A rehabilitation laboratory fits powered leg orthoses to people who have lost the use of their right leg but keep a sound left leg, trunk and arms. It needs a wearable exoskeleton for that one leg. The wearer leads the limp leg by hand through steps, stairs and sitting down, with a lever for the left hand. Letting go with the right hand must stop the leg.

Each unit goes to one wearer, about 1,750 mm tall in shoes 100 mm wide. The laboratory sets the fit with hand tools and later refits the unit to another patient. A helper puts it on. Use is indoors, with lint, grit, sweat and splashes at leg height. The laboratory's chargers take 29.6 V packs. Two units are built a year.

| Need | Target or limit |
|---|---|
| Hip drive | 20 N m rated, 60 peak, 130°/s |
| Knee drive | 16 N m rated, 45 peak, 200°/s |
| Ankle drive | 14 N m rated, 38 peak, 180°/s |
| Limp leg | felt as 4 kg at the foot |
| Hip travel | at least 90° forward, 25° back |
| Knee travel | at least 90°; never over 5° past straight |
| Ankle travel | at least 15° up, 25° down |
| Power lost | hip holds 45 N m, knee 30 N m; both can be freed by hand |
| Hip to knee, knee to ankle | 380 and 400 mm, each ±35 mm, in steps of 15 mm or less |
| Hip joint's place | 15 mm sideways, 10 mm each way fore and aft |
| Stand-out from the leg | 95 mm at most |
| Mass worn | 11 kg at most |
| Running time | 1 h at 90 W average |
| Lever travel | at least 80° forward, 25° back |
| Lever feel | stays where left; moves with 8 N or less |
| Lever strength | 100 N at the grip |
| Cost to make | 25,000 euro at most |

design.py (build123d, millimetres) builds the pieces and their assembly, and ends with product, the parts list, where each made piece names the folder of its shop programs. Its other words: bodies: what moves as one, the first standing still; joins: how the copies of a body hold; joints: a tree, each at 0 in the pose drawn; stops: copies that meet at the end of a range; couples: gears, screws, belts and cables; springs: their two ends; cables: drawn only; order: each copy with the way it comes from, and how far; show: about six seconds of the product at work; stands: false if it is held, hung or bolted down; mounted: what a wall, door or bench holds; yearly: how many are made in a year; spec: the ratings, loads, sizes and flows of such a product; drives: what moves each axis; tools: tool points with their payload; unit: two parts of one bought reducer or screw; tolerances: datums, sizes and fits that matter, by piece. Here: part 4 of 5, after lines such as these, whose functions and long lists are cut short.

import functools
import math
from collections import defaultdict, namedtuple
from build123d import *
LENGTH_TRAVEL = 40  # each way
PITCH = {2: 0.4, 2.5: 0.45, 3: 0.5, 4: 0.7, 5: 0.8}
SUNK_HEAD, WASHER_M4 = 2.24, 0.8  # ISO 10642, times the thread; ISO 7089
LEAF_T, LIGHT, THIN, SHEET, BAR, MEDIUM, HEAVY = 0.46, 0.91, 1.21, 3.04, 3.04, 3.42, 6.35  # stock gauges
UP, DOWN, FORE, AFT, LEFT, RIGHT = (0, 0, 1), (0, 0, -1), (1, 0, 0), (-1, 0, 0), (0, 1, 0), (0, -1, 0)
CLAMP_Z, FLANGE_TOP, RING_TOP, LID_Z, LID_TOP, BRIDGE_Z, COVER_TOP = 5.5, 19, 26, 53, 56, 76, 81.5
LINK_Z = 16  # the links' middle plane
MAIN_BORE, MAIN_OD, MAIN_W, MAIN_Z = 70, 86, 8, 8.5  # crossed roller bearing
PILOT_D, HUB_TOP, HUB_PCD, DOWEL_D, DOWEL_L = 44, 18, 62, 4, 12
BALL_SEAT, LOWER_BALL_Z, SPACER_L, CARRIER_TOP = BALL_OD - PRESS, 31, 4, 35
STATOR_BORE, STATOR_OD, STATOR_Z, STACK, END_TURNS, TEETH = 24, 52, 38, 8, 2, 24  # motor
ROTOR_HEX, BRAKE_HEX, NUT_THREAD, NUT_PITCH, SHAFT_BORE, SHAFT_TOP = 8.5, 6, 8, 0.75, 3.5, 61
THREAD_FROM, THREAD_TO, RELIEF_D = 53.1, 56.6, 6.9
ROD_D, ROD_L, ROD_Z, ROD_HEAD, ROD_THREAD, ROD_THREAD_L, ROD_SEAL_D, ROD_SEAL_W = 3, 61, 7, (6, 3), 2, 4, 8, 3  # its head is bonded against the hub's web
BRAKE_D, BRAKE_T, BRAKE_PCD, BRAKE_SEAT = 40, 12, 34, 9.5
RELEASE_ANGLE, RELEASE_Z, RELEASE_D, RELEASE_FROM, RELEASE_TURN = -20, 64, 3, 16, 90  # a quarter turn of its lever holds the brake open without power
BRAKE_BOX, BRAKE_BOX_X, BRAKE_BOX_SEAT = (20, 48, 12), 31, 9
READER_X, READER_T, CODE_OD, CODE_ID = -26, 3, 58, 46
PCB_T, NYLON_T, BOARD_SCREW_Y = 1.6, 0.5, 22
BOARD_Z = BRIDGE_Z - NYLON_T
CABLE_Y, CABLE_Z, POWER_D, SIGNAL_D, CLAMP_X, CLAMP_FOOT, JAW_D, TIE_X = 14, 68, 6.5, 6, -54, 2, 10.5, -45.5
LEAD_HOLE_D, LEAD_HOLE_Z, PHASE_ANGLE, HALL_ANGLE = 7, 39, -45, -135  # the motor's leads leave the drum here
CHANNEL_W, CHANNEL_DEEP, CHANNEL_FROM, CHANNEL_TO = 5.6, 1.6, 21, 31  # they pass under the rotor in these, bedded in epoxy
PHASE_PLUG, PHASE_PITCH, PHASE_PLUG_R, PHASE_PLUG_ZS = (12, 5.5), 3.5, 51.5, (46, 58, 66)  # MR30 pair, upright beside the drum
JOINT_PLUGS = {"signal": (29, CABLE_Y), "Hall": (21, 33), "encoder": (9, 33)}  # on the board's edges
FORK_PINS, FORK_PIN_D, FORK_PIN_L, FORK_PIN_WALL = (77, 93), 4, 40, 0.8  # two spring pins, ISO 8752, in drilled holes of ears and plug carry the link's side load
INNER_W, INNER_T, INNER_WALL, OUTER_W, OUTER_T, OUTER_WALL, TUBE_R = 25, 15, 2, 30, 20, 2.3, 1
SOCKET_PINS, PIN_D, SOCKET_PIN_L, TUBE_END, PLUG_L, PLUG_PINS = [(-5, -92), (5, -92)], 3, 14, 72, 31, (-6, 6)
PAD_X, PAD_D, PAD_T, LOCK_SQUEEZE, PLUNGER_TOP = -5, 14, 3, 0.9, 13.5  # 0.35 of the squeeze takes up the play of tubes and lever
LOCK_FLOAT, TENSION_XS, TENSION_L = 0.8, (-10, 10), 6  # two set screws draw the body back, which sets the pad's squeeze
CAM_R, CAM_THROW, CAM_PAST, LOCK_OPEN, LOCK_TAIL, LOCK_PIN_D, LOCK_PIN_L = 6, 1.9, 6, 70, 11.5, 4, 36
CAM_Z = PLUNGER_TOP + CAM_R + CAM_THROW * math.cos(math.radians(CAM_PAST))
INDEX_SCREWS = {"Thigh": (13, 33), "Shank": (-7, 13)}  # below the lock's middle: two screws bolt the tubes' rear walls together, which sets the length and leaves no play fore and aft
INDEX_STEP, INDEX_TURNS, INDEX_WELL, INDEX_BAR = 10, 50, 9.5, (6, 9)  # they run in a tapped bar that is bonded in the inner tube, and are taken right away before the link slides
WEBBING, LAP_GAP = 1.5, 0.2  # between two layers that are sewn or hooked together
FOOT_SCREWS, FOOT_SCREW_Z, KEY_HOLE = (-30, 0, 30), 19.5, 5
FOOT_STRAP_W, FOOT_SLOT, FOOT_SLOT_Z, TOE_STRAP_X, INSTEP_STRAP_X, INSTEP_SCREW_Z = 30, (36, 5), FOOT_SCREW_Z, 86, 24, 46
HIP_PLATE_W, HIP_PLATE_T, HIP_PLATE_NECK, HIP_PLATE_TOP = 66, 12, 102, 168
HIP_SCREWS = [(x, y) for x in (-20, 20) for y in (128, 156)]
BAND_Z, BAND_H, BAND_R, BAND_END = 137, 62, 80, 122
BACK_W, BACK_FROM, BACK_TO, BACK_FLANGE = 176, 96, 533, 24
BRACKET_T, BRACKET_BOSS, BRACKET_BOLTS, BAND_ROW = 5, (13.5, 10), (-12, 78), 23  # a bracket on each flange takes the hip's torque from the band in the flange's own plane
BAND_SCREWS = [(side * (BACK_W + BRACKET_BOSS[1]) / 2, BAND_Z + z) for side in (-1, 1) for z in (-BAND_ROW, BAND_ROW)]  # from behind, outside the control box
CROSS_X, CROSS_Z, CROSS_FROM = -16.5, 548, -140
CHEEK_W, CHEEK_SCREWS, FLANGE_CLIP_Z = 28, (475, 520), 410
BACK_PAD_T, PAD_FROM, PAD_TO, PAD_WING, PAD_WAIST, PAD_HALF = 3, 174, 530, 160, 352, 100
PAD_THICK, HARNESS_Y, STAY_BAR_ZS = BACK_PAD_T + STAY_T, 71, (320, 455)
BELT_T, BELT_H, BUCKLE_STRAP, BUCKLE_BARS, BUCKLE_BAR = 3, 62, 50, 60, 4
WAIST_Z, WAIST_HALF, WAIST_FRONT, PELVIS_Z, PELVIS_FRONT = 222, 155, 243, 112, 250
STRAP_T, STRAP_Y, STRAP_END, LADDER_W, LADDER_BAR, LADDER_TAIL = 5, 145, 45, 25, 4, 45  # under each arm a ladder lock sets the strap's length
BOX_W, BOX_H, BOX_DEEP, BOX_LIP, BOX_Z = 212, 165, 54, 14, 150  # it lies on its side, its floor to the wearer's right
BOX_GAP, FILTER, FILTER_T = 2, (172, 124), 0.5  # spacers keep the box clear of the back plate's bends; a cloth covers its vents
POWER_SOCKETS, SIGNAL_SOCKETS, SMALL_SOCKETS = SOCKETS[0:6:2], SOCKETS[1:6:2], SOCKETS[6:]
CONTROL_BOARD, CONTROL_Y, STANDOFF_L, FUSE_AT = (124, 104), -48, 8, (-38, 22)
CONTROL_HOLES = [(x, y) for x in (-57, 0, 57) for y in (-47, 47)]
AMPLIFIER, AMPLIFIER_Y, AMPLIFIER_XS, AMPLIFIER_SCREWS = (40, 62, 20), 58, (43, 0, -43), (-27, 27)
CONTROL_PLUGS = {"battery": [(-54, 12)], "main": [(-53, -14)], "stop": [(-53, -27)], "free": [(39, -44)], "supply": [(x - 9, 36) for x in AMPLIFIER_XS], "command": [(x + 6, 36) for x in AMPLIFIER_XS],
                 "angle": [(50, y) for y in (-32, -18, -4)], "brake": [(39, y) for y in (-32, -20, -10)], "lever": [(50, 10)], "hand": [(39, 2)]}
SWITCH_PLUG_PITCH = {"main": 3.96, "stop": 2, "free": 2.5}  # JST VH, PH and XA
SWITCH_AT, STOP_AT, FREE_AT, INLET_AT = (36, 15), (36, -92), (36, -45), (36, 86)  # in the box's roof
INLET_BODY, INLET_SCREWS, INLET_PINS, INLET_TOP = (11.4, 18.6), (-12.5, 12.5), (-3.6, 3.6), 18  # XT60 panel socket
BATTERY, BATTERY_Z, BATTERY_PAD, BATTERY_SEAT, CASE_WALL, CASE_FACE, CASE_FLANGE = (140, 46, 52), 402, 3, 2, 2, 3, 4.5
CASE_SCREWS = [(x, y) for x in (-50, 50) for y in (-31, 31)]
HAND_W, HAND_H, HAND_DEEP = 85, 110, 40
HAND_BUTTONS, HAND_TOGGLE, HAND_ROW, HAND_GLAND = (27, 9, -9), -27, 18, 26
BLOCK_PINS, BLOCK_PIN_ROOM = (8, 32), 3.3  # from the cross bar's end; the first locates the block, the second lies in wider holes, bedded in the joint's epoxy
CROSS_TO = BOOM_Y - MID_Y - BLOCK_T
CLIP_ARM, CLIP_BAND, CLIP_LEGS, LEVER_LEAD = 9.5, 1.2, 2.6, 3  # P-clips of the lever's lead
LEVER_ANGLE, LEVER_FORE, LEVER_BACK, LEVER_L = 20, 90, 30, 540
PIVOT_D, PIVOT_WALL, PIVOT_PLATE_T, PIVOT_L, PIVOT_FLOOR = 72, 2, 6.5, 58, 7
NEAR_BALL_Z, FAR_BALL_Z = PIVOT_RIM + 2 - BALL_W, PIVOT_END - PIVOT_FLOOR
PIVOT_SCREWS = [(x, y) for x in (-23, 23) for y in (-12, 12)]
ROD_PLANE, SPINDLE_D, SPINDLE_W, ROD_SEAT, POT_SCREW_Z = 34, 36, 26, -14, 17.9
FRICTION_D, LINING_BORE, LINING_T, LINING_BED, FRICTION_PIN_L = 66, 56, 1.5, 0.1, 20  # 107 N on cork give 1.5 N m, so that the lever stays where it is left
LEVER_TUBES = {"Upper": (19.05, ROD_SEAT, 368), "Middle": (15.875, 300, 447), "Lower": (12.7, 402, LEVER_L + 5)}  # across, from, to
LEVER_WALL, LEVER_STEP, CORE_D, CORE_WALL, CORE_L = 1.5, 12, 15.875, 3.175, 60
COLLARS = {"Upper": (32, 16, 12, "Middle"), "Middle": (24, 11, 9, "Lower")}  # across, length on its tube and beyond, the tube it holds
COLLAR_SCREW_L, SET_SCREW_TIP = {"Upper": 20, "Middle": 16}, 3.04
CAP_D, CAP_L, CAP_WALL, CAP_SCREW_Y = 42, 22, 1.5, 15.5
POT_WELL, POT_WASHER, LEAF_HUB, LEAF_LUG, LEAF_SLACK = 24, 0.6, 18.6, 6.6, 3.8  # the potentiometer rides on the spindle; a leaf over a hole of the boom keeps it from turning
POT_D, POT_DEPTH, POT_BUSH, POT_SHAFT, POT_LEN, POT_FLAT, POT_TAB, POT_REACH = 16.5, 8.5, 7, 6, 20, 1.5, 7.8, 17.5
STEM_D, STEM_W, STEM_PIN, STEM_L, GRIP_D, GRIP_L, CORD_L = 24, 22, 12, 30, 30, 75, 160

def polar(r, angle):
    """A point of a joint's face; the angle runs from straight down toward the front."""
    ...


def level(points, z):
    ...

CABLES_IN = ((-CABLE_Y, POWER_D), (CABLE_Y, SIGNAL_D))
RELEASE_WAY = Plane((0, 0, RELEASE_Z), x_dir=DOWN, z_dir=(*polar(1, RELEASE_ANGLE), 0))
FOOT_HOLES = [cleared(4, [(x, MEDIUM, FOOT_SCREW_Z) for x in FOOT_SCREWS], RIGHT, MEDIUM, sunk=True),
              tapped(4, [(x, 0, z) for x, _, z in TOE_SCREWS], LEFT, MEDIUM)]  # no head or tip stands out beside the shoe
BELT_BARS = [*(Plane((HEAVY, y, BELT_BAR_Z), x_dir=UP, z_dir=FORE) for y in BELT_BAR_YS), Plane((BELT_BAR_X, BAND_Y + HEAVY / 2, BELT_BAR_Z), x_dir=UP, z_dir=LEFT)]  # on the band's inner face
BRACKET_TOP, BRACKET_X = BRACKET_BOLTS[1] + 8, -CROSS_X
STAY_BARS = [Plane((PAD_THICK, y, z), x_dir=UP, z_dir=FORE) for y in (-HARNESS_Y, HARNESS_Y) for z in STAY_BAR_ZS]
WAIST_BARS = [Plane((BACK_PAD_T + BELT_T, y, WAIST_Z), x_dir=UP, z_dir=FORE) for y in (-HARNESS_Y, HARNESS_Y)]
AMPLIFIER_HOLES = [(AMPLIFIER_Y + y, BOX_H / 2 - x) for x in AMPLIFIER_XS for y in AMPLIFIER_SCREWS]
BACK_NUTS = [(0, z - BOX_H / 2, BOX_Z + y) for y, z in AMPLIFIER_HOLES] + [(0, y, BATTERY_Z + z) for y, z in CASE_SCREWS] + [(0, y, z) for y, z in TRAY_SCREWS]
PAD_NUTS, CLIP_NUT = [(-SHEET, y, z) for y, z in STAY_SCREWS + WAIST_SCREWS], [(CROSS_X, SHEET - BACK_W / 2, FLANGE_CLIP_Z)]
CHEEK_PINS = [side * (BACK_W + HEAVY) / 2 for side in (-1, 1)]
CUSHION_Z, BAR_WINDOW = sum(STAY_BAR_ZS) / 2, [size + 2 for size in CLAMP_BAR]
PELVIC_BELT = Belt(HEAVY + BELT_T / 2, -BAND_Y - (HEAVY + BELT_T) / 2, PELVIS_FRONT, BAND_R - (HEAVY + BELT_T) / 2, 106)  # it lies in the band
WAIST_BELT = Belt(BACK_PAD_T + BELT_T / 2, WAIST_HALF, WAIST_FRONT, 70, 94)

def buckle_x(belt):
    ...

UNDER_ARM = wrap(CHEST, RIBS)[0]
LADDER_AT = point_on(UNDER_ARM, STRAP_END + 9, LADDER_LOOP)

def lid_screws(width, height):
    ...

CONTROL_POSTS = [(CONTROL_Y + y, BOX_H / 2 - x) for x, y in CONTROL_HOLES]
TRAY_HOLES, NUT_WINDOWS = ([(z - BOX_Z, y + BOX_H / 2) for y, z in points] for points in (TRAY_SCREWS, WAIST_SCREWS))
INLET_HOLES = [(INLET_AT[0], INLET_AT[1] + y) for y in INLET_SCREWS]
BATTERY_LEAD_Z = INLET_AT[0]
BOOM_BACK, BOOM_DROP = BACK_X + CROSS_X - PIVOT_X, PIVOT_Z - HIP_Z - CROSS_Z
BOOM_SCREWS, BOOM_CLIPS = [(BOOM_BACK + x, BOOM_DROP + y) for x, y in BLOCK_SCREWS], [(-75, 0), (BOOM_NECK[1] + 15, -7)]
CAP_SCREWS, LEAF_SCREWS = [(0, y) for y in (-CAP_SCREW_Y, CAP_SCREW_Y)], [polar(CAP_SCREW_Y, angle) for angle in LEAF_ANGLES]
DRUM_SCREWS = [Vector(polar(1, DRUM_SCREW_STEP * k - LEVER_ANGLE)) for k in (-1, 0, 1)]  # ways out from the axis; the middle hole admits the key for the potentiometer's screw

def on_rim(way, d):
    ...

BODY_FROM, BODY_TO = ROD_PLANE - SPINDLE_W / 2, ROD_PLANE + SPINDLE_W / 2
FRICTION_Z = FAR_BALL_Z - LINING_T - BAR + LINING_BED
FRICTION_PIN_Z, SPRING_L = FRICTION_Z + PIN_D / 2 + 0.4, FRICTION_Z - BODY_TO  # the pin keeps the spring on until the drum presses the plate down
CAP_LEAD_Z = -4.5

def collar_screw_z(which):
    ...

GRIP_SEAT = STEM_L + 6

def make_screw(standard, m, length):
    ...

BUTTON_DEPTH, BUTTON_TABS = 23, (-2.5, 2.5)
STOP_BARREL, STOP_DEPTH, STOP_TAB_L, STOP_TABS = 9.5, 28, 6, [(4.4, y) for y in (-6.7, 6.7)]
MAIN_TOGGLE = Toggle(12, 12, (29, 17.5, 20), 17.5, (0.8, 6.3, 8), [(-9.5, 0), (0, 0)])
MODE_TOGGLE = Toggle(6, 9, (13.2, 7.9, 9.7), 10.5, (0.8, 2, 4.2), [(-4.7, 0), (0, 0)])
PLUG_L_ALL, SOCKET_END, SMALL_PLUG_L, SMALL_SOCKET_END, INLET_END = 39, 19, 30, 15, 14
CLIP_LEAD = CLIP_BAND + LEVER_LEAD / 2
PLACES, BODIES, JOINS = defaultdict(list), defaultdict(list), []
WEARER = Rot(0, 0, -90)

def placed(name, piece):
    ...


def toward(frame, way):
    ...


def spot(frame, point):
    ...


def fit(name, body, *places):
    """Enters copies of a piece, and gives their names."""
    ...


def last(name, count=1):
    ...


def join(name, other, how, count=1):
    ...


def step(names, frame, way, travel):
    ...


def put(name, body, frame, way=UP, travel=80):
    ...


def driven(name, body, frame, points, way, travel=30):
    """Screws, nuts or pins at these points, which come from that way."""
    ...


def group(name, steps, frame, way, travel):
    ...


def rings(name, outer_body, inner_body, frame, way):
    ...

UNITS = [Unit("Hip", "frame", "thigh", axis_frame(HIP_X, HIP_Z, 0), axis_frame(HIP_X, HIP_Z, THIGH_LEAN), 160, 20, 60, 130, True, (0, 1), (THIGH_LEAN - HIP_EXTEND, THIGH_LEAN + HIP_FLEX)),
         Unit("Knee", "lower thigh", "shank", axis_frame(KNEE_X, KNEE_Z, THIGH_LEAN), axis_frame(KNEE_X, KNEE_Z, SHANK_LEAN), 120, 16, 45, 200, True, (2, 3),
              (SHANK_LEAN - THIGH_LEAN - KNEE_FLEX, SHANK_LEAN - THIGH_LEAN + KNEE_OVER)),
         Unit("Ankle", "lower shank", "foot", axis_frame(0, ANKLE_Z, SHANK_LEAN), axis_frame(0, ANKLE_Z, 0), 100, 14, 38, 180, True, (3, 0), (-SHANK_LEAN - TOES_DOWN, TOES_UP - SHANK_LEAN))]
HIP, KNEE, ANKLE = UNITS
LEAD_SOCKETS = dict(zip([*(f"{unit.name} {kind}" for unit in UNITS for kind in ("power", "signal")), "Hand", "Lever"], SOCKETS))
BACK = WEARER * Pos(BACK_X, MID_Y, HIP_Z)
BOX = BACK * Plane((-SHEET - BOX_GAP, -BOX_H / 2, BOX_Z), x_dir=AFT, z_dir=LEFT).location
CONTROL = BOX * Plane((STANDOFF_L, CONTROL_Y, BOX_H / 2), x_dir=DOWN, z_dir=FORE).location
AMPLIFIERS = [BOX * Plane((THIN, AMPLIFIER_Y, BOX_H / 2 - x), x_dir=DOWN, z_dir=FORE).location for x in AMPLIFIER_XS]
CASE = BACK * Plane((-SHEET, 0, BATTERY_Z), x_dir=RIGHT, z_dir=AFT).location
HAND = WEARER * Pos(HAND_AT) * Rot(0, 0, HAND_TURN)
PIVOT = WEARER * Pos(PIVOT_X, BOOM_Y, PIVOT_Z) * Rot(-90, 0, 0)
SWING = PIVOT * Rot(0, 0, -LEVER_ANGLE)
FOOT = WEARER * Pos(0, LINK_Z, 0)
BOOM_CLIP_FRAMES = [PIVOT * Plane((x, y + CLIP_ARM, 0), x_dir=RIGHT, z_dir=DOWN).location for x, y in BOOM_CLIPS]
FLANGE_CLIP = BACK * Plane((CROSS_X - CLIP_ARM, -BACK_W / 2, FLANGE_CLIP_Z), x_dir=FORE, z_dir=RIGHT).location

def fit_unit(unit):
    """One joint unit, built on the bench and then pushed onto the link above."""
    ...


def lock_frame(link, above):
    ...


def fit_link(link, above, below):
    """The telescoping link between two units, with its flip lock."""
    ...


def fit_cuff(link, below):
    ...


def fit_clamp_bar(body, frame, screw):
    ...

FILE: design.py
def fit_foot():
    steps = [*group("foot", [put("Foot plate", "foot", FOOT), put("Tread", "foot", FOOT, DOWN, 25)], FOOT, LEFT, 40), driven("Foot screw", "foot", FOOT, FOOT_HOLES[0].points, LEFT, 15),
             *[{"put": fit(f"{where} {what}", "foot", FOOT), "in_place": "threaded"} for where in ("Toe", "Instep") for what in ("strap", "hook patch")],
             *fit_clamp_bar("foot", FOOT * Plane((INSTEP_STRAP_X, WEBBING, INSTEP_SCREW_Z), x_dir=FORE, z_dir=LEFT).location, "Strap screw"),
             *fit_clamp_bar("foot", FOOT * Plane((TOE_STRAP_X, -WEBBING, FOOT_SCREW_Z), x_dir=FORE, z_dir=RIGHT).location, "Strap screw")]
    join("Tread", "Foot plate", "glue")
    for where in ("Toe", "Instep"):
        join(f"{where} hook patch", f"{where} strap", "sew")
    return steps


def fit_box_nuts(frame, tray, width, height, deep):
    nuts = driven("Clinch nut", "frame", frame, [(deep - THIN, y, z) for y, z in lid_screws(width, height)], AFT)
    join("Clinch nut", tray, "press", 4)
    return {"put": nuts["put"], "path": [toward(frame, (-6, 0, 0)), toward(frame, (0, width, 0))]}


def fit_box_lid(frame, lid, width, height, deep):
    return [put(lid, "frame", frame, FORE, 70), driven("Box screw", "frame", frame, [(deep + LIGHT, y, z) for y, z in lid_screws(width, height)], FORE, 15)]


def into_box(names, drop):
    """In from the open front, and up into the roof."""
    return {"put": names, "path": [toward(BOX, (0, 0, -drop)), toward(BOX, (BOX_DEEP, 0, 0))]}


def fit_clips(*frames):
    steps = [step(fit("Lead clip", "frame", *frames), frames[0], UP, 10)]
    for name, z in (("Harness washer", CLIP_LEGS), ("Clip screw", CLIP_LEGS + WASHER_M4)):
        steps.append(step(fit(name, "frame", *[frame * Pos(CLIP_ARM, 0, z) for frame in frames]), frames[0], UP, 15))
    return steps


def fit_back():
    b, roof = "frame", BOX_H - THIN
    tray = [put("Control tray", b, BOX), fit_box_nuts(BOX, "Control tray", BOX_W, BOX_H, BOX_DEEP), driven("Board standoff", b, BOX * Pos(STANDOFF_L, 0, 0), [(0, y, z) for y, z in CONTROL_POSTS], AFT, 15),
            driven("Box spacer", b, BOX, [(0, y, z) for y, z in TRAY_HOLES + AMPLIFIER_HOLES], AFT, 10),
            *[driven(f"{name} socket", b, BOX, [(*at, 0)], DOWN) for name, at in LEAD_SOCKETS.items()],
            driven("Socket nut", b, BOX, level(POWER_SOCKETS + SIGNAL_SOCKETS, THIN), UP, 25), driven("Small socket nut", b, BOX, level(SMALL_SOCKETS, THIN), UP, 25),
            into_box(fit("Battery socket", b, BOX * Pos(*INLET_AT, roof)), 20), driven("Box screw", b, BOX, level(INLET_HOLES, BOX_H), UP, 15)]
    switches = [driven("Emergency stop", b, BOX, [(*STOP_AT, BOX_H)], UP, 20), into_box(fit("Emergency stop nut", b, BOX * Pos(*STOP_AT, roof) * Rot(180, 0, 0)), 15),
                into_box(fit("Emergency stop contacts", b, BOX * Pos(*STOP_AT, BOX_H)), 8), into_box(fit("Main switch", b, BOX * Pos(*SWITCH_AT, roof)), 45),
                driven("Main switch nut", b, BOX, [(*SWITCH_AT, BOX_H)], UP, 35), driven("Push button", b, BOX, [(*FREE_AT, BOX_H)], UP),
                into_box(fit("Button nut", b, BOX * Pos(*FREE_AT, roof) * Rot(180, 0, 0)), 25)]
    join("Board standoff", "Control tray", "press", len(CONTROL_POSTS))
    join("Box spacer", "Control tray", "glue", len(TRAY_HOLES + AMPLIFIER_HOLES))
    lid, closing = fit_box_lid(BOX, "Control lid", BOX_W, BOX_H, BOX_DEEP)
    lid = group("control lid", [lid, put("Filter cloth", b, BOX, AFT, 20)], BOX, FORE, 70)
    join("Filter cloth", "Control lid", "glue")
    plate = [put("Back plate", b, BACK), driven("Clinch nut", b, BACK, BACK_NUTS, FORE, 10), driven("Large clinch nut", b, BACK, PAD_NUTS, AFT, 10), driven("Large clinch nut", b, BACK, CLIP_NUT, LEFT, 10)]
    join("Clinch nut", "Back plate", "press", len(BACK_NUTS))
    join("Large clinch nut", "Back plate", "press", len(PAD_NUTS + CLIP_NUT))
    for side, bracket in ((-1, "Right band bracket"), (1, "Left band bracket")):
        way, outer, flange = (0, side, 0), side * (BACK_W / 2 + HEAVY), BACK * Plane((0, side * BACK_W / 2, BAND_Z), x_dir=(-side, 0, 0), z_dir=(0, side, 0)).location
        bolts = [(side * BRACKET_X, y) for y in BRACKET_BOLTS]
        plate += [driven("Flange nut", b, flange, level(bolts, -SHEET), DOWN, 10), put(bracket, b, flange, UP, 15), driven("Bracket screw", b, flange, level(bolts, BRACKET_T), UP, 15)]
        join("Flange nut", "Back plate", "press", len(bolts))
        plate += [step(fit("Cheek", b, BACK * Plane((CROSS_X, outer + (1 - side) * HEAVY / 2, CROSS_Z), x_dir=FORE, z_dir=RIGHT).location), BACK, way, 15),
                  driven("Cheek screw", b, BACK, [(CROSS_X, outer, z) for z in CHEEK_SCREWS], way, 20),
                  driven("Lock nut", b, BACK, [(CROSS_X, side * (BACK_W / 2 - SHEET), z) for z in CHEEK_SCREWS], (0, -side, 0), 15)]
    plate += [put("Cross bar", b, BACK * Pos(CROSS_X, 0, CROSS_Z), LEFT, 250), put("Boom block", b, PIVOT * Pos(BOOM_BACK, BOOM_DROP, 0), UP, 50), *fit_clips(FLANGE_CLIP),
              driven("Cheek pin", b, BACK, [(CROSS_X + CHEEK_W / 2, y, CROSS_Z) for y in CHEEK_PINS], AFT, 35),
              driven("Socket pin", b, BACK, [(CROSS_X + SOCKET_PIN_L / 2, CROSS_TO - y, CROSS_Z) for y in BLOCK_PINS], AFT, 20)]
    JOINS.extend([*pair, "press"] for pair in zip(last("Cheek pin", 2), last("Cheek", 2)))
    join("Socket pin", "Boom block", "press", 2)
    join("Cheek", "Cross bar", "glue", 2)
    join("Boom block", "Cross bar", "glue")
    return [*plate, put("Pelvic band", b, BACK, FORE, 30), driven("Band screw", b, BACK, [(-BACK_FLANGE, y, z) for y, z in BAND_SCREWS], AFT, 40),
            *group("control tray", tray, BACK, AFT, 40), driven("Tray screw", b, BOX, [(THIN, y, z) for y, z in TRAY_HOLES], FORE, 70),
            step(fit("Servo amplifier", b, *AMPLIFIERS), BOX, FORE, 70), driven("Amplifier screw", b, BOX, [(THIN + 3, y, z) for y, z in AMPLIFIER_HOLES], FORE, 70),
            put("Control board", b, CONTROL, UP, 70), driven("Control board screw", b, CONTROL, level(CONTROL_HOLES, PCB_T), UP, 70), *switches, *lid, closing,
            put("Battery pad", b, CASE, UP, 10), put("Battery", b, CASE * Pos(0, 0, BATTERY_SEAT), UP, 30), put("Battery case", b, CASE, UP, 70), driven("Case screw", b, CASE, level(CASE_SCREWS, CASE_FLANGE), UP, 15),
            put("Hip plate", b, HIP.fixed * Pos(0, 0, LINK_Z), UP, 30), driven("Hip plate screw", b, HIP.fixed, level(HIP_SCREWS, LINK_Z - HIP_PLATE_T / 2 - HEAVY), DOWN)]


def fit_belt(name, belt, z, way, lining):
    frame, buckle = BACK * Pos(0, 0, z), BACK * Pos(buckle_x(belt), 0, z)
    steps = [step(fit("Buckle socket", "frame", buckle) + fit("Buckle plug", "frame", buckle), BACK, FORE, 30),
             {"put": fit(f"{name} webbing", "frame", frame * Rot(180, 0, 0), frame), "in_place": "threaded"}, {"put": fit(f"{name} belt", "frame", frame), "in_place": "threaded"}, lining]
    join(f"{name} webbing", f"{name} belt", "sew", 2)
    return group(f"{name.lower()} belt", steps, BACK, way, 70)


def on_back(x, y, z):
    return BACK * Plane((x, y, z), x_dir=LEFT, z_dir=FORE).location


def fit_harness():
    b, way = "frame", (math.cos(UNDER_ARM.heading), 0, math.sin(UNDER_ARM.heading))
    steps = fit_belt("Pelvic", PELVIC_BELT, PELVIS_Z, UP, put("Belt pad", b, BACK, UP, 50))
    join("Belt pad", "Pelvic belt", "glue")
    for bar in BELT_BARS:
        steps += fit_clamp_bar(b, BACK * bar.offset(BELT_T).location, "Harness screw")
    steps += [put("Back pad", b, BACK, FORE, 30), *fit_belt("Waist", WAIST_BELT, WAIST_Z, FORE, put("Waist pad", b, on_back(BACK_PAD_T + BELT_T, 0, WAIST_Z), UP, 15))]
    join("Waist pad", "Waist belt", "glue")
    join("Waist belt", "Back pad", "sew")
    for name, side, stay in (("Right shoulder strap", -1, Pos(PAD_THICK, 0, 0) * Rot(0, 0, 180)), ("Left shoulder strap", 1, Pos(BACK_PAD_T, 0, 0))):
        ladder = BACK * Plane((LADDER_AT[0], side * STRAP_Y, LADDER_AT[1]), x_dir=way, z_dir=(-way[2], 0, way[0])).location
        steps += [step(fit("Harness stay", b, BACK * stay), BACK, FORE, 15), put("Back cushion", b, on_back(PAD_THICK, side * HARNESS_Y, CUSHION_Z), UP, 15),
                  put(name, b, BACK, FORE, 40), put("Ladder lock", b, ladder, UP, 15), {"put": fit("Shoulder webbing", b, BACK * Pos(0, side * STRAP_Y, 0)), "in_place": "threaded"}]
        for piece, other in (("Harness stay", "Back pad"), (name, "Harness stay"), ("Ladder lock", name), ("Shoulder webbing", "Harness stay")):
            join(piece, other, "sew")
        join("Back cushion", "Harness stay", "glue")
    for bar in STAY_BARS + WAIST_BARS:
        steps += fit_clamp_bar(b, BACK * bar.location, "Waist screw")
    return steps


def along_rod(r):
    return SWING * Pos(0, r, ROD_PLANE) * Rot(-90, 0, 0)


def fit_lever():
    b, arm, stem = "frame", "lever", SWING * Pos(0, LEVER_L, ROD_PLANE)
    leaf = PIVOT * Pos(0, 0, -LEAF_T)
    sensor = [put("Potentiometer leaf", b, leaf), step(fit("Potentiometer body", b, leaf * Rot(0, 0, -90)) + fit("Potentiometer shaft", arm, leaf * Rot(0, 0, -LEVER_ANGLE)), PIVOT, DOWN, 30),
              put("Potentiometer washer", b, PIVOT, UP, 25), put("Potentiometer nut", b, PIVOT * Pos(0, 0, POT_WASHER), UP, 25)]
    steps = [put("Boom", b, PIVOT), put("Pivot plate", b, PIVOT, UP, 25), driven("Pivot screw", b, PIVOT, level(PIVOT_SCREWS, 0), DOWN), rings("Shaft bearing", b, arm, PIVOT * Pos(0, 0, NEAR_BALL_Z), UP),
             put("Lever spindle", arm, SWING, UP, 25), *group("potentiometer", sensor, PIVOT, DOWN, 30), driven("Potentiometer screw", arm, SWING, [(0, -POT_FLAT - 6, POT_SCREW_Z)], RIGHT, 15),
             driven("Leaf screw", b, leaf, level(LEAF_SCREWS, 0), DOWN, 15)]
    join("Shaft bearing outer ring", "Pivot plate", "press")
    steps += [put("Sensor cap", b, PIVOT, DOWN, 20), driven("Sensor cap screw", b, PIVOT, level(CAP_SCREWS, -CAP_L), DOWN, 35), driven("Grommet", b, PIVOT, [(-CAP_D / 2, 0, CAP_LEAD_Z)], AFT, 10),
              *fit_clips(*BOOM_CLIP_FRAMES),
              put("Friction spring", arm, SWING * Pos(0, 0, BODY_TO), UP, 30), driven("Friction pin", arm, SWING, [(-FRICTION_PIN_L / 2, 0, FRICTION_PIN_Z)], FORE, 25),
              put("Friction plate", arm, SWING * Pos(0, 0, FRICTION_Z), UP, 15),
              *group("upper lever tube", [put("Upper lever tube", arm, along_rod(ROD_SEAT)), put("Lever core", arm, along_rod(ROD_SEAT), DOWN, 70)], along_rod(0), UP, 40)]
    join("Friction pin", "Lever spindle", "press")
    join("Upper lever tube", "Lever spindle", "glue")
    join("Lever core", "Upper lever tube", "glue")
    for which, (*_, held) in COLLARS.items():
        collar, far_wall = along_rod(LEVER_TUBES[which][2]), math.sqrt((LEVER_TUBES[held][0] - 2 * LEVER_WALL) ** 2 - SET_SCREW_TIP**2) / 2
        steps += [put(f"{which} collar", arm, collar, UP, 25), put(f"{held} lever tube", arm, along_rod(LEVER_TUBES[held][1]), UP, 100),
                  driven(f"{which} collar screw", arm, collar, [(far_wall - COLLAR_SCREW_L[which], 0, collar_screw_z(which))], AFT, 30)]
        join(f"{which} collar", f"{which} lever tube", "glue")
    steps += [put("Grip stem", arm, stem, LEFT, 25), put("Grip", arm, stem * Pos(0, 0, STEM_W / 2), UP, 40), driven("Grip screw", arm, stem, [(0, 0, STEM_W / 2 + GRIP_SEAT)], UP, 65),
              *group("pivot drum", [put("Pivot drum", b, PIVOT), rings("Shaft bearing", b, arm, PIVOT * Pos(0, 0, FAR_BALL_Z), DOWN),
                                    put("Friction lining", b, PIVOT * Pos(0, 0, FAR_BALL_Z - LINING_T), DOWN, 60)], PIVOT, UP, 65),
              *[driven("Drum screw", b, PIVOT, [on_rim(way, PIVOT_D)], way, 10) for way in DRUM_SCREWS]]
    join("Shaft bearing outer ring", "Pivot drum", "press")
    join("Friction lining", "Pivot drum", "glue")
    join("Grip stem", "Lower lever tube", "glue")
    return [*group("lever", steps, PIVOT, UP, 40), driven("Boom screw", b, PIVOT, level(BOOM_SCREWS, HEAVY), UP, 20)]


def fit_hand_box():
    b, buttons = "frame", [(HAND_ROW, y) for y in HAND_BUTTONS]
    steps = [put("Hand tray", b, HAND), fit_box_nuts(HAND, "Hand tray", HAND_W, HAND_H, HAND_DEEP), driven("Push button", b, HAND, level(buttons, HAND_H), UP),
             driven("Button nut", b, HAND, level(buttons, HAND_H - THIN), DOWN), step(fit("Mode switch", b, HAND * Pos(HAND_ROW, HAND_TOGGLE, HAND_H - THIN)), HAND, DOWN, 30),
             driven("Mode switch nut", b, HAND, [(HAND_ROW, HAND_TOGGLE, HAND_H)], UP), driven("Cable gland", b, HAND, [(HAND_ROW, HAND_GLAND, 0)], DOWN, 15),
             driven("Gland nut", b, HAND, [(HAND_ROW, HAND_GLAND, THIN)], UP, 15), *fit_box_lid(HAND, "Hand lid", HAND_W, HAND_H, HAND_DEEP)]
    return group("hand box", steps, BACK, FORE, 60)


ORDER = [*fit_back(), *fit_unit(HIP), *fit_link("Thigh", HIP, KNEE), *fit_unit(KNEE), *fit_link("Shank", KNEE, ANKLE), *fit_unit(ANKLE), *fit_foot(),
         *fit_cuff("Thigh", KNEE), *fit_cuff("Shank", ANKLE), *fit_lever(), *fit_harness(), *fit_hand_box(),
         driven("Battery plug", "frame", BOX, [(*INLET_AT, BOX_H - THIN)], UP, 20), *[driven(f"{name} plug", "frame", BOX, [(*at, 0)], DOWN, 20) for name, at in LEAD_SOCKETS.items()]]


# ================================================================ wiring
def lead(d, finish, *stretches):
    """A cable that rounds a line of corners; each stretch is (body, frame, corners)."""
    corners = [(body, Vector(spot(frame, point))) for body, frame, points in stretches for point in points]
    through = []
    for k, ((body, a), (next_body, b)) in enumerate(zip(corners, corners[1:])):
        share = 0 if k == 0 else 1 if k == len(corners) - 2 else 0.5
        through.append([next_body if share else body, [round(v, 2) for v in a + (b - a) * share], [round(v, 3) for v in (b - a).normalized()]])
    return {"d": d, "finish": finish, "through": through}

def rising(frame, point, height):
    """The stretch of a lead that rises from a terminal."""
    return "frame", frame, [point, (*point[:2], height)]


def falling(frame, point, height):
    return "frame", frame, [(*point[:2], height), point]


def to_plug(socket, bow):
    end = SMALL_PLUG_L if socket in SMALL_SOCKETS else PLUG_L_ALL
    return "frame", BOX, [(*socket, -PLUG_L_ALL - bow), (*socket, -end)]


def across_drum(angle, rows):
    """Corners from rows of (radius, z, aside) on the way through a hole of the drum."""
    return [Vector(*polar(r, angle), z) + Vector(polar(aside, angle + 90)) for r, z, aside in rows]


def out_of_drum(aside):
    """From the stator down into the carrier's channel, under the rotor, and out through a bush."""
    bed = CARRIER_TOP - CHANNEL_DEEP + 0.7
    return [(r, z, aside) for r, z in ((CHANNEL_FROM - 1, CARRIER_TOP + 0.2), (CHANNEL_FROM + 4, bed), (CHANNEL_TO + 0.5, bed), (36, LEAD_HOLE_Z), (43, LEAD_HOLE_Z))]


DARK, GREY, RED, BLUE = "#30343f rubber", "#b8bcb8 rubber", "red rubber", "blue rubber"
PLUG_Z, TERMINAL_X, TERMINAL_TOP, PLUG_TOP = BOARD_Z - PCB_T - 2, AMPLIFIER[0] / 2 - 2, 12, PCB_T + 6


def service_loop(x, z, r):
    """One turn of slack behind the pelvis, which a raised or lengthened leg draws out."""
    return [("frame", (x + dx, y, z + dz)) for dx, y, dz in ((r, 18, r), (-r, 22, r), (-r, 24, -r), (r, 22, -r))]


HANGING_LOOPS = {  # behind the leg, from the joint to the control box: for the power and for the signal cable
    "Hip": [[("frame", (-38, -52, 780)), ("frame", (-55, -48, 670)), ("frame", (-118, -32, 690)), ("frame", (-124, 15, 840))],
            [("frame", (-55, -48, 810)), ("frame", (-75, -42, 740)), ("frame", (-128, -15, 760)), ("frame", (-135, 18, 860))]],
    "Knee": [[("lower thigh", (-60, -50, 400)), ("lower thigh", (-90, -48, 230)), ("lower thigh", (-195, -35, 230)), ("lower thigh", (-135, -28, 480)), ("lower thigh", (-112, -22, 680)), ("frame", (-140, 10, 900))],
             [("lower thigh", (-72, -48, 420)), ("lower thigh", (-65, -30, 290)), ("lower thigh", (-115, 15, 270)), ("lower thigh", (-108, 12, 500)), ("lower thigh", (-100, 14, 700)), ("frame", (-148, 14, 920))]],
    "Ankle": [[("lower shank", (-98, -50, 150)), ("lower shank", (-120, -48, 300)), ("lower thigh", (-98, -42, 470)), ("lower thigh", (-135, -25, 660)), ("frame", (-145, 2, 930)), *service_loop(-168, 1000, 30)],
              [("lower shank", (-84, -48, 160)), ("lower shank", (-45, -38, 300)), ("lower thigh", (-95, -18, 520)), ("lower thigh", (-130, 8, 700)), ("frame", (-118, 10, 950)), *service_loop(-176, 1022, 36)]]}


def unit_leads(k, unit):
    """From the motor, the brake and the joint board to the joint's two cables, by these to the control box, and on to the amplifier."""
    on, f, amplifier, power, signal = unit.on, unit.fixed, AMPLIFIERS[k], POWER_SOCKETS[k], SIGNAL_SOCKETS[k]
    (sx, sy), (hx, hy), (ex, ey) = ((-x, y) for x, y in JOINT_PLUGS.values())
    jacket, (low, _, high), leads = (TIE_X + 4, -CABLE_Y, CABLE_Z), PHASE_PLUG_ZS, []
    for n, colour in ((-1, RED), (0, DARK), (1, BLUE)):
        below, above = ([(PHASE_PLUG_R, z, PHASE_PITCH * n) for z in zs] for zs in ((LEAD_HOLE_Z, low), (high + 11, high)))
        leads += [lead(1.4, colour, (on, f, across_drum(PHASE_ANGLE, out_of_drum(1.6 * n) + below))),
                  lead(1.8, colour, (on, f, [jacket, (-35 + 2 * n, -CABLE_Y - 1, CABLE_Z), (-31 + 2.5 * n, -27, high + 11), *across_drum(PHASE_ANGLE, above)]))]
    leads += [lead(1, GREY, (on, f, [*across_drum(HALL_ANGLE, [*out_of_drum(0), (52, LEAD_HOLE_Z, 0), (52, PLUG_Z, 0)]), (hx, hy + 12, PLUG_Z), (hx, hy, PLUG_Z)])),
              lead(1, GREY, (on, f, [(READER_X, 11.5, LID_TOP + 1.5), (READER_X, 22, LID_TOP + 1.5), (ex - 6, ey + 2, LID_TOP + 3), (ex, ey + 9, LID_TOP + 4), (ex, ey + 9, PLUG_Z), (ex, ey, PLUG_Z)]))]
    if unit.brake:
        side, z = BRAKE_BOX[1] / 2, LID_TOP + 8
        leads += [lead(2, RED, (on, f, [jacket, (-28, -CABLE_Y, z), (-17, -28, LID_TOP + 3), (10, -30, LID_TOP + 3), (BRAKE_BOX_X, -42, z), (BRAKE_BOX_X, -side, z)])),
                  lead(2, RED, (on, f, [(BRAKE_BOX_X - 3, side, z), (BRAKE_BOX_X - 3, side + 11, z), (*polar(36, 160), z), (*polar(BRAKE_D / 2, 160), z)])),
                  lead(2, RED, rising(BOX, (*power, SOCKET_END), 31), falling(CONTROL, (*CONTROL_PLUGS["brake"][k], PLUG_TOP), 25))]
    for (y, d), inner, socket, loop in zip(CABLES_IN, ([jacket], [(sx, sy, PLUG_Z - 1), (sx - 4, sy, PLUG_Z - 1), (sx - 10, sy, CABLE_Z)]), (power, signal), HANGING_LOOPS[unit.name]):
        leads.append(lead(d, DARK, (on, f, [*inner, (TIE_X - 2, y, CABLE_Z), (-92, y, CABLE_Z)]), *[(body, WEARER, [point]) for body, point in loop], to_plug(socket, 38 + 7 * k + 0.25 * y)))
    return [*leads, lead(3, RED, rising(CONTROL, (*CONTROL_PLUGS["supply"][k], PLUG_TOP), 24), ("frame", amplifier, [(8, -43, 31)]), falling(amplifier, (-TERMINAL_X, -12, TERMINAL_TOP), 31)),
            lead(2, GREY, rising(CONTROL, (*CONTROL_PLUGS["command"][k], PLUG_TOP), 28), ("frame", amplifier, [(8, -40, 36)]), falling(amplifier, (-TERMINAL_X, 10, TERMINAL_TOP), 35)),
            lead(3, BLUE, rising(BOX, (*power, SOCKET_END), 40), ("frame", amplifier, [(TERMINAL_X, -40, 42)]), falling(amplifier, (TERMINAL_X, -10, TERMINAL_TOP), 42)),
            lead(2, GREY, rising(BOX, (*signal, SOCKET_END), 36), ("frame", amplifier, [(TERMINAL_X - 5, -30, 46)]), falling(amplifier, (TERMINAL_X, 10, TERMINAL_TOP), 46)),
            lead(2, GREY, rising(BOX, (*signal, SOCKET_END), 31), falling(CONTROL, (*CONTROL_PLUGS["angle"][k], PLUG_TOP), 24))]


def box_leads():
    """Battery, main switch, stop button, brake release button, lever and hand box."""
    (gx, gy), (bx, by), (hand, lever) = INLET_AT, CONTROL_PLUGS["battery"][0], SMALL_SOCKETS
    roof, end, inlet = BOX_H - THIN, -BATTERY[0] / 2, (HAND_ROW, HAND_GLAND)
    switches = {"main": (SWITCH_AT, MAIN_TOGGLE.tabs, roof - MAIN_TOGGLE.case[2] - MAIN_TOGGLE.tab[2]), "stop": (STOP_AT, STOP_TABS, BOX_H - STOP_DEPTH - STOP_TAB_L),
                "free": (FREE_AT, [(x, 0) for x in BUTTON_TABS], BOX_H - BUTTON_DEPTH)}
    return [*[lead(4, colour, ("frame", CASE, [(end, 0, BATTERY_LEAD_Z + 0.6 * y), (end - 45, 0, BATTERY_LEAD_Z + 0.6 * y)]), falling(BOX, (gx, gy + y, roof + INLET_TOP), BOX_H + 55 - 2 * y))
              for y, colour in zip(INLET_PINS[::-1], (DARK, RED))],
            *[lead(4, colour, rising(BOX, (gx, gy + y, roof - INLET_END), 105 - 2 * y), ("frame", CONTROL, [(bx + 36, 50 + y, 36)]), falling(CONTROL, (bx, by + y, PLUG_TOP + 8), 38))
              for y, colour in zip(INLET_PINS, (DARK, RED))],
            *[lead(1.4, RED, rising(BOX, (x0 + x, y0 + y, z), 112), ("frame", CONTROL, [(px + (20 if px < 0 else -20), py + 6 + n, 30)]), falling(CONTROL, (px, py + n, PLUG_TOP), 20))
              for name, ((x0, y0), tabs, z) in switches.items() for px, py in CONTROL_PLUGS[name] for (x, y), n in zip(tabs, (-SWITCH_PLUG_PITCH[name] / 2, SWITCH_PLUG_PITCH[name] / 2))],
            *[lead(2, GREY, rising(BOX, (*socket, SMALL_SOCKET_END), 30), falling(CONTROL, (*CONTROL_PLUGS[name][0], PLUG_TOP), 26)) for name, socket in (("hand", hand), ("lever", lever))],
            lead(LEVER_LEAD, DARK, ("frame", PIVOT, [(-POT_REACH, 0, CAP_LEAD_Z), (-44, 0, CAP_LEAD_Z)]), *[("frame", clip, [(0, y, CLIP_LEAD) for y in (-14, 14)]) for clip in BOOM_CLIP_FRAMES],
                 ("frame", BACK, [(8, 154, 560), (4, 146, 520), (-38, 120, 515), (-38, -88, 505)]), ("frame", FLANGE_CLIP, [(-11, 50, CLIP_LEAD), (0, 14, CLIP_LEAD), (0, -14, CLIP_LEAD)]),
                 ("frame", BACK, [(-28, -92, 360), (-34, -150, 300)]), to_plug(lever, 28)),
            lead(4, GREY, ("frame", HAND, [(*inlet, 10), (*inlet, -5), (*inlet, -60)]), ("frame", WEARER, [(244, 45, 860)]), ("lower thigh", WEARER, [(236, 35, 680), (165, -15, 570), (80, -36, 590), (10, -34, 650)]),
                 ("frame", WEARER, [(-90, 0, 800), (-112, 14, 980)]), to_plug(hand, 50)),
            *[lead(2, BLUE, ("frame", HAND, [(*inlet, 10), (*inlet, 40), (HAND_ROW, y, 60), (HAND_ROW, y, HAND_H - depth)])) for y, depth in [*((y, BUTTON_DEPTH) for y in HAND_BUTTONS), (HAND_TOGGLE, 15)]]]


def grip_cord():
    """A wrist cord that is tied round the grip's stem and hangs plumb."""
    stem, r = SWING * Pos(0, LEVER_L, ROD_PLANE + STEM_W / 2 - 2) * Rot(0, 0, LEVER_ANGLE), STEM_D / 2 + 1
    return lead(1.5, "#9a9078 fabric", ("lever", stem, [(0, r, 0), (r, r, 0), (r, -r, 0), (-r, -r, 0), (-r, r, 0), (0, r + 3, 0), (0, CORD_L, 0)]))


# Drive rail (29.6 V, 33.6 charged, 29 A peak): from the battery (40 A) by its XT60 plugs, fuse F1 (30 A), the solid-state switch Q4 to Q6 and relay K1. R11 across K1 charges the rail first,
#   so K1 closes and opens without current. Above 35 V, Q8 dumps what the motors give back into R12.
# Control rail (29.6 V, 1 A): from the battery by fuse F2 (2 A) and the main switch; it feeds the brakes and the converters for 5 V 0.5 A and 3.3 V 0.1 A.
# Stop chain (5 V): stop button and the hand box's hold-to-run button in series. Open, it drops K1's coil and, through gates, the solid-state switch, the amplifiers' enable and all three brakes,
#   whatever the controller does. The controller reads the chain and the rail on both sides of K1, so it finds a stuck switch; it restarts only with the lever at the leg's pose,
#   lets the brakes go after the amplifiers hold, slows each joint ahead of its buffers, and sounds the buzzer and stops while the battery has a reserve.
# Motors (9 A peak each, the knee's 10.7 A): one servo amplifier each on the drive rail, by three cores of the joint's power cable (5 x 0.75 mm2) and an MR30 pair.
# Brakes (24 V 5 W each): switched from the control rail by the control board, by two cores of the power cable and the brake controller. A helper frees all three by the button on the control box;
#   without power, a quarter turn of each brake's own release lever frees it.
# Hall sensors and motor encoders (5 V): to their amplifier by the joint board and the joint's signal cable (8 x 0.25 mm2). Joint angle sensors (5 V): to the control board by the same cable.
# Lever potentiometer (3.3 V, between end resistors and pulled down, so that a broken core reads out of range), hand box and stop button: each by its own lead to the control board.
# No plug of the eight fits another lead's socket; on the control board, plugs with unlike pins differ in series or number of pins. There is no fan.
CABLES = [*(cable for k, unit in enumerate(UNITS) for cable in unit_leads(k, unit)), *box_leads(), grip_cord()]

# Every screw without a lock nut goes in with medium thread locker, which also seals the tapped holes that pass through the gear's grease room.
SCREWS = {"Flange screw": ("ISO10642", 3, 20), "Hub screw": ("ISO10642", 4, 16), "Stop screw": ("ISO10642", 4, 16), "Flexspline screw": ("ISO7380", 4, 12), "Wave generator screw": ("ISO7380", 3, 6),
          "Spline screw": ("ISO10642", 3, 16), "Lid screw": ("ISO10642", 3, 8), "Reader screw": ("ISO7380", 2.5, 6), "Clamp screw": ("ISO7380", 3, 10), "Brake screw": ("ISO4762", 2.5, 12),
          "Brake controller screw": ("ISO4762", 3, 12), "Board screw": ("ISO7380", 3, 5), "Bridge screw": ("ISO10642", 3, 8), "Cover screw": ("ISO10642", 3, 30), "Fork screw": ("ISO7380", 5, 16),
          "Socket screw": ("ISO4762", 5, 20), "Travel screw": ("ISO4026", 4, 12), "Cuff screw": ("ISO7380", 4, 12), "Foot screw": ("ISO10642", 4, 8), "Strap screw": ("ISO10642", 4, 8),
          "Box screw": ("ISO7380", 3, 5), "Band screw": ("ISO7380", 5, 30), "Amplifier screw": ("ISO7380", 3, 12), "Control board screw": ("ISO7380", 3, 6), "Case screw": ("ISO7380", 3, 10),
          "Cheek screw": ("ISO7380", 5, 16), "Boom screw": ("ISO7380", 5, 16), "Hip plate screw": ("ISO10642", 5, 16), "Harness screw": ("ISO10642", 4, 12), "Sensor cap screw": ("ISO7380", 3, 25),
          "Pivot screw": ("ISO10642", 4, 12), "Potentiometer screw": ("ISO4026", 3, 6), "Grip screw": ("ISO4762", 5, 16),
          "Drum screw": ("ISO10642", 3, 6), "Waist screw": ("ISO10642", 4, 16), "Clip screw": ("ISO7380", 4, 8), "Guard screw": ("ISO10642", 3, 6), "Tension screw": ("ISO4026", 4, TENSION_L),
          "Spine screw": ("ISO10642", 4, 20), "Index screw": ("ISO7380", 4, 12), "Bracket screw": ("ISO7380", 5, 10), "Tray screw": ("ISO7380", 3, 8), "Leaf screw": ("ISO7380", 3, 6),
          **{f"{which} collar screw": ("ISO4026", 4, length) for which, length in COLLAR_SCREW_L.items()}}


def screws(name):
    return placed(name, make_screw(*SCREWS[name]))


def made(name, material, finish):
    return {name: {"folder": name.lower().replace(" ", "_"), "material": material, "finish": finish}}


def bought(name, sold_as, material, finish, grams, *threads):
    return {name: {"bought": sold_as, "material": material, "finish": finish, "grams": grams, **({"threads": list(threads)} if threads else {})}}


def thread(male, d, pitch, z0, z1):
    return {"male": male, "d": d, "pitch": pitch, "from": [0, 0, z0], "to": [0, 0, z1]}


AL, HARD_AL, SHEET_AL, TUBE_AL, STAINLESS, NYLON = "aluminium 6061-T6", "aluminium 7075-T6", "aluminium 5052-H32", "aluminium 6063-T6", "stainless steel 303", "PA12"
BARE, BLACK, BLACK_PLASTIC, BLACK_CLOTH = "aluminium", "black paint", "black plastic", "black fabric"
MADE = [(AL, BARE, ["Gear housing", "Inner clamp ring", "Outer clamp ring", "Stator carrier", "Motor lid", "Tube plug", "Lever spindle", "Sensor cap", "Grip stem", "Lock plunger"]), (AL, "polished aluminium", ["Pivot drum"]),
        (AL, BARE, ["Upper lever tube", "Middle lever tube", "Lower lever tube", "Lever core", "Friction plate", "Index bar"]),
        (AL, BLACK, ["Pelvic band", "Back plate", "Cheek", "Boom", "Clamp bar", "Right band bracket", "Left band bracket"]), ("stainless spring steel 301", "stainless steel", ["Potentiometer leaf"]),
        (HARD_AL, BARE, ["Output hub", "Rotor cup", "Input arm", "Output arm"]), (HARD_AL, BLACK, ["Ankle plate", "Link socket", "Hip plate", "Boom block"]), (AL, BLACK, ["Pivot plate", "Upper collar", "Middle collar"]),
        (STAINLESS, "stainless steel", ["Flexspline ring", "Motor shaft", "Shaft spacer", "Stop bush"]), ("brass C360", "brass", ["Magnet cup"]),
        (SHEET_AL, BARE, ["Sensor bridge", "Foot plate", "Control tray", "Control lid", "Hand tray", "Hand lid"]),
        (TUBE_AL, BARE, ["Thigh inner tube", "Shank inner tube", "Thigh outer tube", "Shank outer tube"]), (TUBE_AL, BLACK, ["Cross bar"]),
        (NYLON, "white plastic", ["Joint cover", "Cover base"]), (NYLON, "green plastic", ["Cable clamp"]), (NYLON, "#c0323a plastic", ["Lock lever"]), (NYLON, "#c8a878 plastic", ["Grip"]),
        (NYLON, BLACK_PLASTIC, ["Lock body", "Thigh cuff", "Shank cuff", "Cuff cap", "Battery case", "Stop guard", "Ankle guard"]), ("cork", "#b08a5a cork", ["Friction lining"]), ("spring steel", "steel", ["Friction spring"]),
        ("rubber NBR", "black rubber", ["Lock pad", "Tread"]), ("foam", "black foam", ["Thigh pad", "Shank pad", "Battery pad", "Belt pad", "Back cushion", "Waist pad"]), ("FR4", "green", ["Joint board", "Control board"]),
        ("fabric", BLACK_CLOTH, ["Thigh strap", "Shank strap", "Toe strap", "Instep strap", "Back pad", "Pelvic belt", "Waist belt", "Right shoulder strap", "Left shoulder strap", "Shoulder webbing",
                                 "Toe hook patch", "Instep hook patch", "Pelvic webbing", "Waist webbing", "Harness stay", "Filter cloth"])]
MOTOR, KNEE_MOTOR = (f"frameless outer-rotor brushless motor 60 x 13, 30 V, 0.2 N m, 0.55 N m at {winding}, Hall sensors" for winding in ("9 A, 4200 rpm", "10.7 A, 5000 rpm"))
BRAKE, ENCODER, MAIN = "spring-applied brake 0.32 N m, 24 V 5 W, hexagon 6, 40 x 12, with latching hand release", "reflective optical encoder kit, 500 counts, 5 V", "crossed roller bearing 70 x 86 x 8, sealed, 10 kN"
POT, BUCKLE = "conductive plastic angle potentiometer, 10k, 6 mm D shaft, bush M7", "belt buckle for 50 mm webbing, side release, a ladder lock at each end, acetal"
STOP_BUTTON, MAIN_SWITCH = "latching mushroom stop switch for a 16 mm hole, 1 NC, 3 A 30 V DC", "toggle switch M12, on-off, SPST, 10 A 250 V, 3 A 48 V DC"
INLET = "XT60 connector pair, panel socket with M3 nuts and cable plug, 30 A 60 V"
BUTTON, MODE_SWITCH, GLAND = "momentary push switch for a 12 mm hole, 2 A 36 V DC", "miniature lever switch, bush M6, on-off, 3 A 30 V DC", "nylon dome gland M12 x 1.5 for a 4 mm cable"
STEEL, BRASS, PHASE_PAIR = "bearing steel", "nickel brass", "MR30 connector pair, 3 poles, keyed, 15 A 60 V"
CODINGS = {"Hip power": "L-coded, 5 pins, 63 V 16 A", "Knee power": "K-coded, 5 pins, 630 V 12 A", "Ankle power": "M-coded, 6 pins, 630 V 8 A", "Hip signal": "A-coded, 8 pins, 30 V 2 A",
           "Knee signal": "A-coded, 12 pins, 30 V 1.5 A", "Ankle signal": "X-coded, 8 pins, 50 V 0.5 A"}
SMALL_CODINGS = {"Hand": "A-coded, 6 pins, 30 V 1.5 A", "Lever": "A-coded, 3 pins, 60 V 3 A"}
BOUGHT = [("Output bearing outer ring", MAIN, STEEL, "ground steel", 57), ("Output bearing inner ring", MAIN, STEEL, "ground steel", 51),
          *[(f"{unit.name} {part}", motor, material, finish, grams) for unit, motor in zip(UNITS, (MOTOR, KNEE_MOTOR, MOTOR)) for part, material, finish, grams in
            (("motor stator", "laminated silicon steel", "steel", 62), ("motor windings", "copper", "copper", 40), ("Hall board", "glass-epoxy board", "green", 2),
             ("motor magnet ring", "steel ring with neodymium magnets", "nickel", 43))],
          ("Brake body", BRAKE, "mild steel S235", "zinc steel", 68), ("Brake disc", BRAKE, "friction lining", BLACK_PLASTIC, 4),
          ("Brake release", BRAKE, "mild steel S235", "zinc steel", 6),
          ("Brake controller", "brake coil controller, potted, 18 to 36 V in, 24 V 0.5 A out", "epoxy", BLACK_PLASTIC, 16), ("Encoder reader", ENCODER, "plastic", BLACK_PLASTIC, 1.5),
          ("Code ring", ENCODER, "aluminium", "chrome", 0.8), ("Bridge post", "hexagon standoff M3 x 20, male-female, 5.5 across flats, brass", "brass", "nickel", 4.3, thread(True, 3, 0.5, 0, -8), thread(False, 3, 0.5, 20, 13)),
          ("Sensor rod", "headed ground pin 3 h6 x 61, head 6 x 3, stainless steel, tip threaded M2 x 4", "stainless steel 303", "stainless steel", 3.9, thread(True, ROD_THREAD, PITCH[ROD_THREAD], ROD_L, ROD_L - ROD_THREAD_L)),
          ("Rod bush", "dry-running polymer plain bearing 3 x 4.5 x 3", "pom", "yellow plastic", 0.04),
          ("Flexspline dowel", f"hardened dowel pin {DOWEL_D} m6 x {DOWEL_L}, steel, ISO 8734", STEEL, "ground steel", 1.2),
          ("Rod seal", "miniature rotary shaft seal 3 x 8 x 3, springless, NBR", "rubber NBR", "black rubber", 0.2), ("Stop buffer", "polyurethane buffer sleeve 10 x 14 x 5, 90 Shore A", "rubber", "black rubber", 0.45),
          ("Phase socket", PHASE_PAIR, "PA6", "yellow plastic", 1.6), ("Phase plug", PHASE_PAIR, "PA6", "yellow plastic", 1.4),
          ("Fork pin", f"slotted spring pin ISO 8752 {FORK_PIN_D} x {FORK_PIN_L}, heavy duty, 11.24 kN", "spring steel", "blackened steel", 2.4), ("Ladder lock", "sew-on ladder lock for 25 mm webbing, acetal", "pom", BLACK_PLASTIC, 5),
          ("Thigh hook tape", "self-adhesive hook tape 50 mm, 85 long", "fabric", BLACK_CLOTH, 2), ("Shank hook tape", "self-adhesive hook tape 50 mm, 64 long", "fabric", BLACK_CLOTH, 1.5),
          ("Buckle socket", BUCKLE, "pom", BLACK_PLASTIC, 12.2), ("Buckle plug", BUCKLE, "pom", BLACK_PLASTIC, 10.8),
          ("Servo amplifier", "four-quadrant brushless servo amplifier, 10 to 50 V, 5 A, 15 A peak, Hall and encoder inputs", "aluminium", "blue paint", 48),
          ("Battery", "lithium polymer battery pack 8S, 29.6 V 3.9 Ah, 40 A, with protection board and thermistor", "lithium polymer cells", "blue plastic", 680),
          ("Battery socket", INLET, "PA6", "yellow plastic", 7, *({**thread(False, 3, PITCH[3], 0, -4), "from": [0, y, 0], "to": [0, y, -4]} for y in INLET_SCREWS)), ("Battery plug", INLET, "PA6", "yellow plastic", 4),
          *[(f"{name} socket", f"M12 panel socket, front mount, {coding}", BRASS, "nickel", 21, thread(True, 16, 1.5, 0, -15), thread(False, 12, 1, 4, -5)) for name, coding in CODINGS.items()],
          *[(f"{name} plug", f"M12 cable plug, {coding}, moulded on its lead to order", "TPU", BLACK_PLASTIC, 13, thread(True, 12, 1, -5, 4)) for name, coding in CODINGS.items()],
          *[(f"{name} socket", f"M8 panel socket, front mount, {coding}", BRASS, "nickel", 6.2, thread(True, 10, 0.75, 0, -12), thread(False, 8, 1, 3, -4)) for name, coding in SMALL_CODINGS.items()],
          *[(f"{name} plug", f"M8 cable plug, {coding}, moulded on its lead to order", "TPU", BLACK_PLASTIC, 5, thread(True, 8, 1, -4, 3)) for name, coding in SMALL_CODINGS.items()],
          ("Socket nut", "panel nut M16 x 1.5, 19 across flats", BRASS, "nickel", 2.8, thread(False, 16, 1.5, 0, 3)),
          ("Small socket nut", "panel nut M10 x 0.75, 12 across flats", BRASS, "nickel", 1, thread(False, 10, 0.75, 0, 2.5)),
          ("Emergency stop", STOP_BUTTON, "PA6", "red plastic", 11, thread(True, 16, 1, 0, -STOP_BARREL)), ("Emergency stop nut", STOP_BUTTON, "PA6", BLACK_PLASTIC, 1.5, thread(False, 16, 1, 0, 4)),
          ("Emergency stop contacts", STOP_BUTTON, "PA6", "grey plastic", 5),
          ("Main switch", MAIN_SWITCH, "thermoset plastic", "nickel", 26, thread(True, 12, 1, 0, MAIN_TOGGLE.reach)), ("Main switch nut", MAIN_SWITCH, BRASS, "nickel", 1.3, thread(False, 12, 1, 0, 2.5)),
          ("Push button", BUTTON, "stainless steel 304", "blackened steel", 5.8, thread(True, 12, 0.75, 0, -12)), ("Button nut", BUTTON, BRASS, "nickel", 1.1, thread(False, 12, 0.75, 0, 3)),
          ("Mode switch", MODE_SWITCH, "thermoset plastic", BLACK_PLASTIC, 4, thread(True, 6, 0.75, 0, MODE_TOGGLE.reach)), ("Mode switch nut", MODE_SWITCH, BRASS, "nickel", 0.4, thread(False, 6, 0.75, 0, 2)),
          ("Cable gland", GLAND, "PA6", "grey plastic", 4, thread(True, 12, 1.5, 0, -7)), ("Gland nut", GLAND, "PA6", "grey plastic", 1, thread(False, 12, 1.5, 0, 5)),
          ("Lead bush", "nylon snap bushing for a 7 mm hole, bore 5.6", "PA6", BLACK_PLASTIC, 0.1), ("Cable tie", "cable tie 2.5 x 100, nylon, 80 N", "PA6", "green plastic", 0.3),
          ("Lead clip", "nylon P-clip 3 mm, 10 wide, M4, black", "PA6", BLACK_PLASTIC, 0.5), ("Box spacer", f"aluminium spacer 3.2 x 7 x {BOX_GAP}", "aluminium", "aluminium", 0.16), ("Grommet", "rubber grommet for a 5 mm hole, 5 x 3, 1.5 mm panel", "rubber", "black rubber", 0.19),
          ("Lock pin", f"dowel pin {LOCK_PIN_D} x {LOCK_PIN_L}, knurled at one end, stainless steel", "stainless steel 303", "stainless steel", 3.5),
          ("Potentiometer body", POT, "zinc steel", "zinc steel", 6.5, thread(True, POT_BUSH, 0.75, 1, 7)), ("Potentiometer shaft", POT, "aluminium", "aluminium", 1.6),
          ("Potentiometer washer", POT, "zinc steel", "zinc steel", 0.3), ("Potentiometer nut", POT, BRASS, "nickel", 0.8, thread(False, POT_BUSH, 0.75, 0, 2.5)),
          *[(f"{unit.name} {part}", f"strain wave reducer, short cup component set 20, {unit.ratio} to 1, 28 N m rated, 64 N m peak, three dowel holes in the boss", material, "bright steel", grams)
            for unit in UNITS for part, material, grams in (("circular spline", "cast iron", 72), ("flexspline", "alloy steel", 22), ("wave generator", STEEL, 40))]]
STANDARD = {"Hub dowel": f"ISO2338 {DOWEL_D}x{DOWEL_L}", "Socket pin": f"ISO2338 {PIN_D}x{SOCKET_PIN_L}", "Plug pin": f"ISO2338 {PIN_D}x{OUTER_T}", "Cheek pin": f"ISO2338 {PIN_D}x{CHEEK_W}",
            "Friction pin": f"ISO2338 {PIN_D}x{FRICTION_PIN_L}",
            "Shaft bearing outer ring": "BEARING 6800", "Shaft bearing inner ring": "BEARING 6800", "Gear O-ring": "ORING 67x1.5", "Rotor nut": "ISO4035 M8x0.75", "Sensor magnet": "MAGNET 6x2.5",
            "Board washer": "NYLON M3", "Cover insert": "INSERT M3x5", "Cuff insert": "INSERT M4x6", "Lock insert": "INSERT M4x6", "Lock nut": "ISO7040 M5", "Harness washer": "ISO7089 M4",
            "Clinch nut": "CLINCH M3", "Large clinch nut": "CLINCH M4", "Flange nut": "CLINCH M5", "Board standoff": f"STANDOFF M3x{STANDOFF_L}", **{name: f"{standard} M{m}x{length}" for name, (standard, m, length) in SCREWS.items()}}
PIECES = {name: {"bought": size} for name, size in STANDARD.items()}
for material, finish, names in MADE:
    for name in names:
        PIECES |= made(name, material, finish)
for row in BOUGHT:
    PIECES |= bought(*row)
for name in ("Cable tie", "Lead clip"):
    PIECES[name]["flexible"] = True
PIECES["Motor shaft"]["threads"] = [thread(True, NUT_THREAD, NUT_PITCH, THREAD_FROM, THREAD_TO)]

SIDEWAYS = toward(WEARER, RIGHT)  # about this axis a limb swings forward
LINKS = [("Thigh", HIP, KNEE), ("Shank", KNEE, ANKLE)]
JOINTS, STOPS = [], []
for k, unit in enumerate(UNITS, 1):
    key, centre = unit.name.lower(), spot(unit.fixed, (0, 0, MAIN_Z + MAIN_W / 2))
    JOINTS += [{"name": key, "type": "hinge", "on": unit.on, "moves": unit.moves, "at": centre, "axis": SIDEWAYS, "range": list(unit.range)},
               {"name": f"{key} rotor", "type": "hinge", "on": unit.on, "moves": f"{key} rotor", "at": spot(unit.fixed, (0, 0, STATOR_Z)), "axis": SIDEWAYS}]
    if unit.brake:
        release = unit.fixed * RELEASE_WAY.location
        JOINTS.append({"name": f"{key} release", "type": "hinge", "on": unit.on, "moves": f"{key} release", "at": spot(release, (0, 0, BRAKE_D / 2)), "axis": toward(release, UP), "range": [0, RELEASE_TURN],
                       "holds_by": [f"Brake release-{k}", f"Brake body-{k}"]})
    arm = "Ankle plate-1" if unit is ANKLE else f"Output arm-{k}"
    STOPS += [{"joint": key, "at": end, "between": [arm, f"Stop buffer-{2 * k - side}"]} for side, end in enumerate(unit.range)]
for k, (link, above, below) in enumerate(LINKS, 1):
    key, lock = link.lower(), lock_frame(link, above)
    indexes = {f"{key} {which} index": spot(lock, (-OUTER_W / 2, -y, 0)) for which, y in zip(("upper", "lower"), INDEX_SCREWS[link])}
    JOINTS += [{"name": f"{key} length", "type": "slide", "on": above.moves, "moves": below.on, "at": spot(lock, (0, 0, 0)), "axis": toward(lock, RIGHT), "range": [-LENGTH_TRAVEL, LENGTH_TRAVEL],
                "after": {f"{key} lock": LOCK_OPEN, **dict.fromkeys(indexes, 360 * INDEX_TURNS)}, "holds_by": [f"Lock pad-{k}", f"{link} inner tube-1"], "lifted": True},
               {"name": f"{key} lock", "type": "hinge", "on": below.on, "moves": f"{key} lock", "at": spot(lock, (PAD_X, 0, CAM_Z)), "axis": toward(lock, RIGHT), "range": [0, LOCK_OPEN],
                "holds_by": [f"Lock lever-{k}", f"Lock plunger-{k}"]},
               *({"name": name, "type": "screw", "on": above.moves, "moves": name, "at": at, "axis": toward(lock, AFT), "pitch": PITCH[4], "range": [0, 360 * INDEX_TURNS], "comes_out": True}
                 for name, at in indexes.items())]
    STOPS += [{"joint": f"{key} length", "at": end, "between": [f"Travel screw-{k}", f"{link} inner tube-1"]} for end in (-LENGTH_TRAVEL, LENGTH_TRAVEL)]
    STOPS += [{"joint": f"{key} lock", "at": end, "between": [f"Lock lever-{k}", f"Lock body-{k}"]} for end in (0, LOCK_OPEN)]
LEVER_RANGE = [-LEVER_BACK - LEVER_ANGLE, LEVER_FORE - LEVER_ANGLE]
